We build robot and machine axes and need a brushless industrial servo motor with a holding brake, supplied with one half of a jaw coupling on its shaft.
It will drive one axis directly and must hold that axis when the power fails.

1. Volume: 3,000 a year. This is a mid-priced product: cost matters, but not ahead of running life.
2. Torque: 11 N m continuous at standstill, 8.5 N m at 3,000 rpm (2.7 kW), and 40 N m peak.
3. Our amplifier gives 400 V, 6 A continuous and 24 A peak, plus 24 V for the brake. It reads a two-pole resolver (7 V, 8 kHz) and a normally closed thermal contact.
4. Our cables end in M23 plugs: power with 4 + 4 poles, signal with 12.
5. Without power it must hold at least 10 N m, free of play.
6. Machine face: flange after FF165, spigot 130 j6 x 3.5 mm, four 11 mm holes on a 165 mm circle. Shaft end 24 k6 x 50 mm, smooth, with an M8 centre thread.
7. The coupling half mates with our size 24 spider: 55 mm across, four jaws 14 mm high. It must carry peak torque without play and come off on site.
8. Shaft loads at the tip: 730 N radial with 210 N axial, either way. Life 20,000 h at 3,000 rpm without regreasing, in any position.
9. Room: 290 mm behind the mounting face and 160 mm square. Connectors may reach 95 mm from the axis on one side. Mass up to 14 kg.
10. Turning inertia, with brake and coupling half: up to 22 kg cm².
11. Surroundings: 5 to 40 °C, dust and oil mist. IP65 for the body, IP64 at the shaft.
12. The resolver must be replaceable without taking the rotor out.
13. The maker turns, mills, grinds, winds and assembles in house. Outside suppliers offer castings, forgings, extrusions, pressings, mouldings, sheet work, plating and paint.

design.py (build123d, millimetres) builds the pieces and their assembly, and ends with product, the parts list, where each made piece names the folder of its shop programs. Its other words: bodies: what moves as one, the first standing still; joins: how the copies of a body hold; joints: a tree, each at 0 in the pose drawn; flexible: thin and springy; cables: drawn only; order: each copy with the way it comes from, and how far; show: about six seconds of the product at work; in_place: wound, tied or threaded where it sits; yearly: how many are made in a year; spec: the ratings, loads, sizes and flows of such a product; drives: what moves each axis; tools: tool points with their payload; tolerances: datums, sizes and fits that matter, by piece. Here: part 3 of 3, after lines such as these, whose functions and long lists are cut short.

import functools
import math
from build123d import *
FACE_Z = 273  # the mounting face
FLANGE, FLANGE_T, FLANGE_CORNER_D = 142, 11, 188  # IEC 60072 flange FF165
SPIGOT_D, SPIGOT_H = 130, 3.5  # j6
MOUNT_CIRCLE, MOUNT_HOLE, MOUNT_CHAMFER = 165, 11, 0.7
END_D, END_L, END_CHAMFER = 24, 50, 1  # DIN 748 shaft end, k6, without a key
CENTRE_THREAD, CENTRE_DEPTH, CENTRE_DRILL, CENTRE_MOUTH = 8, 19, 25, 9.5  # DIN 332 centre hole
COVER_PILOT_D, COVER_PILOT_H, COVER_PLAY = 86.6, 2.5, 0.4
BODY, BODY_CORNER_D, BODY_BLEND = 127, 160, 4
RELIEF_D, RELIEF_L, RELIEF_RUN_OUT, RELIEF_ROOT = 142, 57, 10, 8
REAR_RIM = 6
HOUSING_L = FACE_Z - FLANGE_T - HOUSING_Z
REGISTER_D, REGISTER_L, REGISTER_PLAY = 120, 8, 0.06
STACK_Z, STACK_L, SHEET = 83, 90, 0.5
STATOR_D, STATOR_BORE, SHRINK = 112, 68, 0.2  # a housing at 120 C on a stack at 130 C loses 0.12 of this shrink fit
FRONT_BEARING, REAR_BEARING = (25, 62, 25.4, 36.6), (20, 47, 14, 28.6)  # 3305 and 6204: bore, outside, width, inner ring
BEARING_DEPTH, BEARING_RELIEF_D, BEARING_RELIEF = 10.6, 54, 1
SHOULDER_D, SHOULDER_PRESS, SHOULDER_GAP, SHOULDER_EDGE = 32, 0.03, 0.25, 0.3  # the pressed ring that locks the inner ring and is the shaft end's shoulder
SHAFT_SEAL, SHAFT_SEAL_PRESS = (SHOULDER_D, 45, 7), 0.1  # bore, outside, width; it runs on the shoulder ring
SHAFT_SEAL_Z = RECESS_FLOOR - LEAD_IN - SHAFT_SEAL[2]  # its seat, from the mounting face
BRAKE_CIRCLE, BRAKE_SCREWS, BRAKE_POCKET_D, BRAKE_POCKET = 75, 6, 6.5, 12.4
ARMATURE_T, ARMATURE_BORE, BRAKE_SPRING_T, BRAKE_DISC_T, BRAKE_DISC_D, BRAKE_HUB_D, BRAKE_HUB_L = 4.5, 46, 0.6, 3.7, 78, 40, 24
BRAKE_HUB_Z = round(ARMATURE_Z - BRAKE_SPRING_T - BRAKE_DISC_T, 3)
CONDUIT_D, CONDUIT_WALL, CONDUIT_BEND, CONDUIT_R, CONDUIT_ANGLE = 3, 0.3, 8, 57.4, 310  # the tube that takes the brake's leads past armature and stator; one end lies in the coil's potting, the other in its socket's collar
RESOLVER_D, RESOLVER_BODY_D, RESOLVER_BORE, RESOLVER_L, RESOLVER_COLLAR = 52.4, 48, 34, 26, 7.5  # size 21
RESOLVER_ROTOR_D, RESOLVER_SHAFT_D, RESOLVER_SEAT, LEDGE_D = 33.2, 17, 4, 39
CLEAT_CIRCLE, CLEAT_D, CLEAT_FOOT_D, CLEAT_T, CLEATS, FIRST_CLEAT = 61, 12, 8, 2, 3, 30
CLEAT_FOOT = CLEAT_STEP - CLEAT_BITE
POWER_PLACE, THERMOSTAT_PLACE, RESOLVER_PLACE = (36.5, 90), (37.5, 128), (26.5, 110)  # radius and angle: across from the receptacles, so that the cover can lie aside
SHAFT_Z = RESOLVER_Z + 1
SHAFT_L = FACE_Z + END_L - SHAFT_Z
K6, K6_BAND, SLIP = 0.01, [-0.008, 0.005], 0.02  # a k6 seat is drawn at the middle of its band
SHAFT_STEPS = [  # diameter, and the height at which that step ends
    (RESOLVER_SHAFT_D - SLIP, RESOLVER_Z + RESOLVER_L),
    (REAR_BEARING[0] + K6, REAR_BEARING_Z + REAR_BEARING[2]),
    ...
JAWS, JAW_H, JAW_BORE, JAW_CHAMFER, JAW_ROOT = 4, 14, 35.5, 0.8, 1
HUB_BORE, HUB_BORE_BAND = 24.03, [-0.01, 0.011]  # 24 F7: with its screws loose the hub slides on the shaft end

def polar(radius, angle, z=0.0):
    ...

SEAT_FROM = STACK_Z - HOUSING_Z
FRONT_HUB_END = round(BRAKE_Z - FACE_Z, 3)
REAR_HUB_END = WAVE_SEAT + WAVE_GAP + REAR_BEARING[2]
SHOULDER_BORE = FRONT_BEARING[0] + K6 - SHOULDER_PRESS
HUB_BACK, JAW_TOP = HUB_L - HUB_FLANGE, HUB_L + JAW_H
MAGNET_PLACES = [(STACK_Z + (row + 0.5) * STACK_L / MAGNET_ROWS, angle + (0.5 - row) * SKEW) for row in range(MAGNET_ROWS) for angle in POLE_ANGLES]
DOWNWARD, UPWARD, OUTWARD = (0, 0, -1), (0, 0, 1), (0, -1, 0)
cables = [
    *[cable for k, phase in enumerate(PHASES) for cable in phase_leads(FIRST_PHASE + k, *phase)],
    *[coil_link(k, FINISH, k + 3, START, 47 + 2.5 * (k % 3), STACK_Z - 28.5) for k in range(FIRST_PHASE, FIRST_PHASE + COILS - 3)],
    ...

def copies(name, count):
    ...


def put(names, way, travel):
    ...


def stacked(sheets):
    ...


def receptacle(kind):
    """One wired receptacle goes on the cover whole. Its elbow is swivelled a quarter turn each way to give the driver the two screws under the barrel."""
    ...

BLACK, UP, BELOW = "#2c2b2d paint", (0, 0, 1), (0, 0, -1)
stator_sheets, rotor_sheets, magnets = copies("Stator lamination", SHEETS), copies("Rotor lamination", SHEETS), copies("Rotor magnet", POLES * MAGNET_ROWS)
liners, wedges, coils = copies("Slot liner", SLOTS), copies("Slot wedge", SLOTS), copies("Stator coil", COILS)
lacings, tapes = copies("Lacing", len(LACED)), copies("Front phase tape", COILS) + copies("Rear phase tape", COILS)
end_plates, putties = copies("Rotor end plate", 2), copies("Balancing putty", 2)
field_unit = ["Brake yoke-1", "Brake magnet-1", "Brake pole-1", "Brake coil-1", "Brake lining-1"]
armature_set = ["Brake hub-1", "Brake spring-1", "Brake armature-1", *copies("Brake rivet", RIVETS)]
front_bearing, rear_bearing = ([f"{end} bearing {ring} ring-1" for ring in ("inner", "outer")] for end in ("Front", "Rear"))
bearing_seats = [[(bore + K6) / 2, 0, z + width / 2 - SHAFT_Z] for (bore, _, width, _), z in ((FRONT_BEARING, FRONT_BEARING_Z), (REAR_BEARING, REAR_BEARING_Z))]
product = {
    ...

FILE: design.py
    "tolerances": {
        "Housing": {"general": "ISO 2768-mK", "datums": [[RELIEF_D / 2 - 10, 0, HOUSING_L], [REGISTER_D / 2, 0, HOUSING_L - 5]],
                    "features": [{"at": [REGISTER_D / 2, 0, HOUSING_L - 5], "size": "H7"}, {"at": [REGISTER_D / 2, 0, 5], "size": "H7", "position": 0.04},
                                 {"at": [STATOR_D / 2, 0, SEAT_FROM + STACK_L / 2], "size": [-0.035, 0], "position": 0.04},  # M7
                                 {"at": [BODY / 2 - 2, 0, 0], "place": 0.1}]},
        "Front shield": {"general": "ISO 2768-mK", "datums": [[FLANGE / 2 - 2, 0, 0], [SPIGOT_D / 2, 0, 1.5]],
                         "features": [{"at": [SPIGOT_D / 2, 0, 1.5], "size": [-0.011, 0.014]},  # j6
                                      {"at": [FRONT_BEARING[1] / 2, 0, -BEARING_DEPTH - 7], "size": "H6", "position": 0.04, "ra": 0.8},
                                      {"at": [SHAFT_SEAL[1] / 2, 0, SHAFT_SEAL_Z + SHAFT_SEAL[2] / 2], "size": [0, 0.039], "position": 0.1},  # H8
                                      {"at": [(REGISTER_D - REGISTER_PLAY) / 2, 0, -FLANGE_T - 1], "size": "js7", "position": 0.04},
                                      *[{"at": [0, FRONT_BEARING[1] / 2 + x, z], "place": 0.05} for x, z in ((-2, -BEARING_DEPTH), (2, FRONT_HUB_END))]]},
        "Rear shield": {"general": "ISO 2768-mK", "datums": [[BODY / 2 - 2, 0, REAR_RIM], [(REGISTER_D - REGISTER_PLAY) / 2, 0, REAR_RIM + 1]],
                        "features": [{"at": [(REGISTER_D - REGISTER_PLAY) / 2, 0, REAR_RIM + 1], "size": "js7"},
                                     {"at": [REAR_BEARING[1] / 2, 0, REAR_HUB_END - 7], "size": "H6", "position": 0.03, "ra": 0.8},
                                     {"at": [RESOLVER_D / 2, 0, 1], "size": "H7", "position": 0.04},
                                     *[{"at": [0, -RESOLVER_D / 2 + y, z], "place": 0.03} for y, z in ((2, RESOLVER_SEAT), (-12, -COVER_PILOT_H))]]},
        "Resolver cleat": {"general": "ISO 2768-fH", "datums": [[CLEAT_FOOT_D / 2 - 1, 0, 0]], "features": [{"at": [CLEAT_D / 2 - 1, 0, CLEAT_FOOT], "place": 0.04}]},
        "Shoulder ring": {"general": "ISO 2768-fH", "datums": [[SHOULDER_D / 2 - 2, 0, 0], [SHOULDER_BORE / 2, 0, 2]],
                          "features": [{"at": [SHOULDER_BORE / 2, 0, 2], "size": "js7"}, {"at": [SHOULDER_D / 2 - 2, 0, BEARING_DEPTH], "place": 0.05},
                                       {"at": [SHOULDER_D / 2, 0, BEARING_DEPTH / 2], "size": [-0.039, 0], "position": 0.03, "ra": 0.4}]},  # h8, under the seal's lip
        "Jaw hub": {"general": "ISO 2768-mK", "datums": [[HUB_BORE / 2 + 1, 0, 0], [HUB_BORE / 2, 0, HUB_BACK]], "features": [{"at": [HUB_BORE / 2, 0, HUB_BACK], "size": HUB_BORE_BAND, "ra": 0.8}]},
        "Shaft": {"general": "ISO 2768-mK", "datums": bearing_seats,
                  "features": [*[{"at": seat, "size": K6_BAND, "ra": 0.4} for seat in bearing_seats],
                               {"at": [(END_D + K6) / 2, 0, SHAFT_L - END_L / 2], "size": K6_BAND, "position": 0.02, "ra": 0.8},
                               {"at": [SHAFT_STEPS[5][0] / 2, 0, BRAKE_HUB_Z + BRAKE_HUB_L / 2 - SHAFT_Z], "size": "js6", "ra": 0.8},
                               *[{"at": [SHAFT_STEPS[k][0] / 2 - 1, 0, z - SHAFT_Z], "place": 0.05} for k, z in ((1, SHAFT_STEPS[0][1]), (2, SHAFT_STEPS[1][1]), (4, SHAFT_STEPS[4][1]), (5, SHAFT_STEPS[5][1]))]]},
    },
    "cables": cables,
    "order": [
        *stacked(stator_sheets),
        put(liners, UP, 100),
        *[{"put": [name], "in_place": "wound"} for name in coils],  # wound on a former and drawn in through the slots' mouths
        {"put": wedges, "in_place": "threaded"},  # drawn in behind the coils, before the end turns are pressed to shape
        {"put": tapes, "in_place": "wound"},
        put("Thermostat-1", BELOW, 10),
        {"put": [*lacings, "Thermostat lacing-1"], "in_place": "tied"},
        put("Housing-1", BELOW, 215),  # warmed to 200 C, and shrunk onto the stack with a channel over the notch
        {"group": "rotor pack", "steps": [
            *stacked(rotor_sheets),
            {"group": "keyed shaft", "steps": [{"put": ["Shaft-1"]}, put("Rotor end plate-1", BELOW, 175), put("Core key-1", (1, 0, 0), 10)]},
            put("@keyed shaft", UP, 180),
            put("Rotor end plate-2", BELOW, 80),
            *[put(name, polar(1, angle), 15) for name, (_, angle) in zip(magnets, MAGNET_PLACES)],  # laid between the nibs, into their glue
            {"put": ["Rotor bandage-1"], "in_place": "wound"},
            put("Securing ring-1", UP, 150),
            put("Securing ring-2", BELOW, 75),
            {"group": "front end", "steps": [
                {"put": ["Front shield-1"]},
                put("Shield O-ring-1", BELOW, 10),
                put(front_bearing, BELOW, 35),
                put("Bearing shim-1", BELOW, 15),  # gauged: with the yoke on the shield, it leaves the outer ring 0 to 0.05 of end play
                {"group": "field unit", "steps": [{"put": field_unit}, put("Brake dowel-1", UP, 10), put("Brake conduit-1", polar(1, CONDUIT_ANGLE), 10), put("Brake socket-1", BELOW, 10)]},
                put("@field unit", BELOW, 15),
                put(copies("Brake screw, thread lock", BRAKE_SCREWS), UP, 45)]},  # at 1.2 N m; thread lock under their heads too keeps the recess's oil out of their holes, which lead to the brake
            # gauged from the front end (inner ring to poles), the shaft (collar to shoulder) and the armature set, for a gap of 0.3 +-0.05
            put("Brake gap shim-1", UP, 125),
            put(armature_set, UP, 125),
            # the rotor is balanced in both end plates, to G2.5 of ISO 21940: 15 g mm in each
            *[{"put": [name], "path": [[-3 * end, 0, 0], [0, 0, 8 * end], [30 * end, 0, 0]]} for name, end in zip(putties, (1, -1))],
            put(rear_bearing, BELOW, 50),
            put("@front end", UP, 275),  # pressed on by the inner ring, through the shaft's passage; with 24 V on the brake, a feeler gauge checks its gap
            put("Shoulder ring-1", UP, 65),
            put("Shaft seal-1", UP, 65)]},  # greased between its lips, and slid over a cone that covers the ring's edge
        put("@rotor pack", UP, 300),
        put(copies("Front shield screw, thread lock", 4), UP, 30),
        {"put": ["Conduit bed-1"], "in_place": "poured"},
        put("Brake plug-1", BELOW, 30),
        put("Wave spring-1", BELOW, 35),
        {"group": "rear end", "steps": [{"put": ["Rear shield-1"]}, put("Shield O-ring-2", UP, 10), put(["Power socket-1", "Thermostat socket-1"], UP, 25)]},
        put("@rear end", BELOW, 50),
        put(copies("Rear shield screw, thread lock", 4), BELOW, 20),
        put("Resolver key-1", (1, 0, 0), 5),
        put(["Resolver rotor-1", "Resolver stator-1"], BELOW, 30),
        put("Resolver disc-1", BELOW, 10),
        put("Resolver screw, thread lock-1", BELOW, 15),
        put(copies("Resolver cleat", CLEATS), BELOW, 25),
        # the zero: with the brake open, 3 A from U to V and W holds the rotor; the resolver's stator is turned until its sine output is nil, and then locked
        put(copies("Cleat screw, thread lock", CLEATS), BELOW, 25),
        {"group": "wired cover", "steps": [{"put": ["Rear cover-1"]}, put(copies("Connector O-ring", 2), OUTWARD, 20), *receptacle("Power"), *receptacle("Signal")]},
        put("Cover gasket-1", BELOW, 30),
        put(copies("Cover shim", 4), BELOW, 30),
        # the receptacles' leads end in this terminal and these plugs, which are fitted while the cover lies aside
        put("Earth terminal-1", BELOW, 25),
        put("Earth washer-1", BELOW, 25),
        put("Earth screw-1", BELOW, 25),
        put("Resolver plug-1", polar(1, RESOLVER_PLACE[1] + 90), 15),
        put(["Power plug-1", "Thermostat plug-1"], BELOW, 25),
        put("@wired cover", BELOW, 35),
        put(copies("Cover screw, thread lock", 4), BELOW, 40),
        {"group": "coupling hub", "steps": [{"put": ["Jaw hub-1"]}, put("Clamping ring-1", BELOW, 20), put(copies("Hub screw, thread lock", JAWS), UP, 45)]},
        put("@coupling hub", UP, 55),  # slid down to the shoulder with its screws loose; they are then tightened crosswise
    ],
    "show": [
        {"move": {"shaft": 90}, "seconds": 1},
        {"move": {"shaft": -90}, "seconds": 1.2},
        {"move": {"shaft": 630}, "seconds": 2.4, "steady": True},
        {"move": {"shaft": 0}, "seconds": 1.8},
    ],
    "spec": {
        "size": [FLANGE, None, FACE_Z + END_L],
        "grams": 13100,
        "volts": 400, "watts": 2700, "rpm": 3000,
        "ip": 64,  # at the shaft; the housing is IP65
        "mates": [["Front shield-1", f"PCD {MOUNT_CIRCLE}"], ["Shaft-1", f"M{CENTRE_THREAD}"]],
        "loads": [{"on": "Shaft-1", "newtons": 730, "way": [1, 0, 0], "at": [0, 0, FACE_Z + END_L]}, {"on": "Shaft-1", "newtons": 210, "way": [0, 0, -1], "at": [0, 0, FACE_Z + END_L]},
                  {"joint": "shaft", "newton_metres": 40}],
    },
}
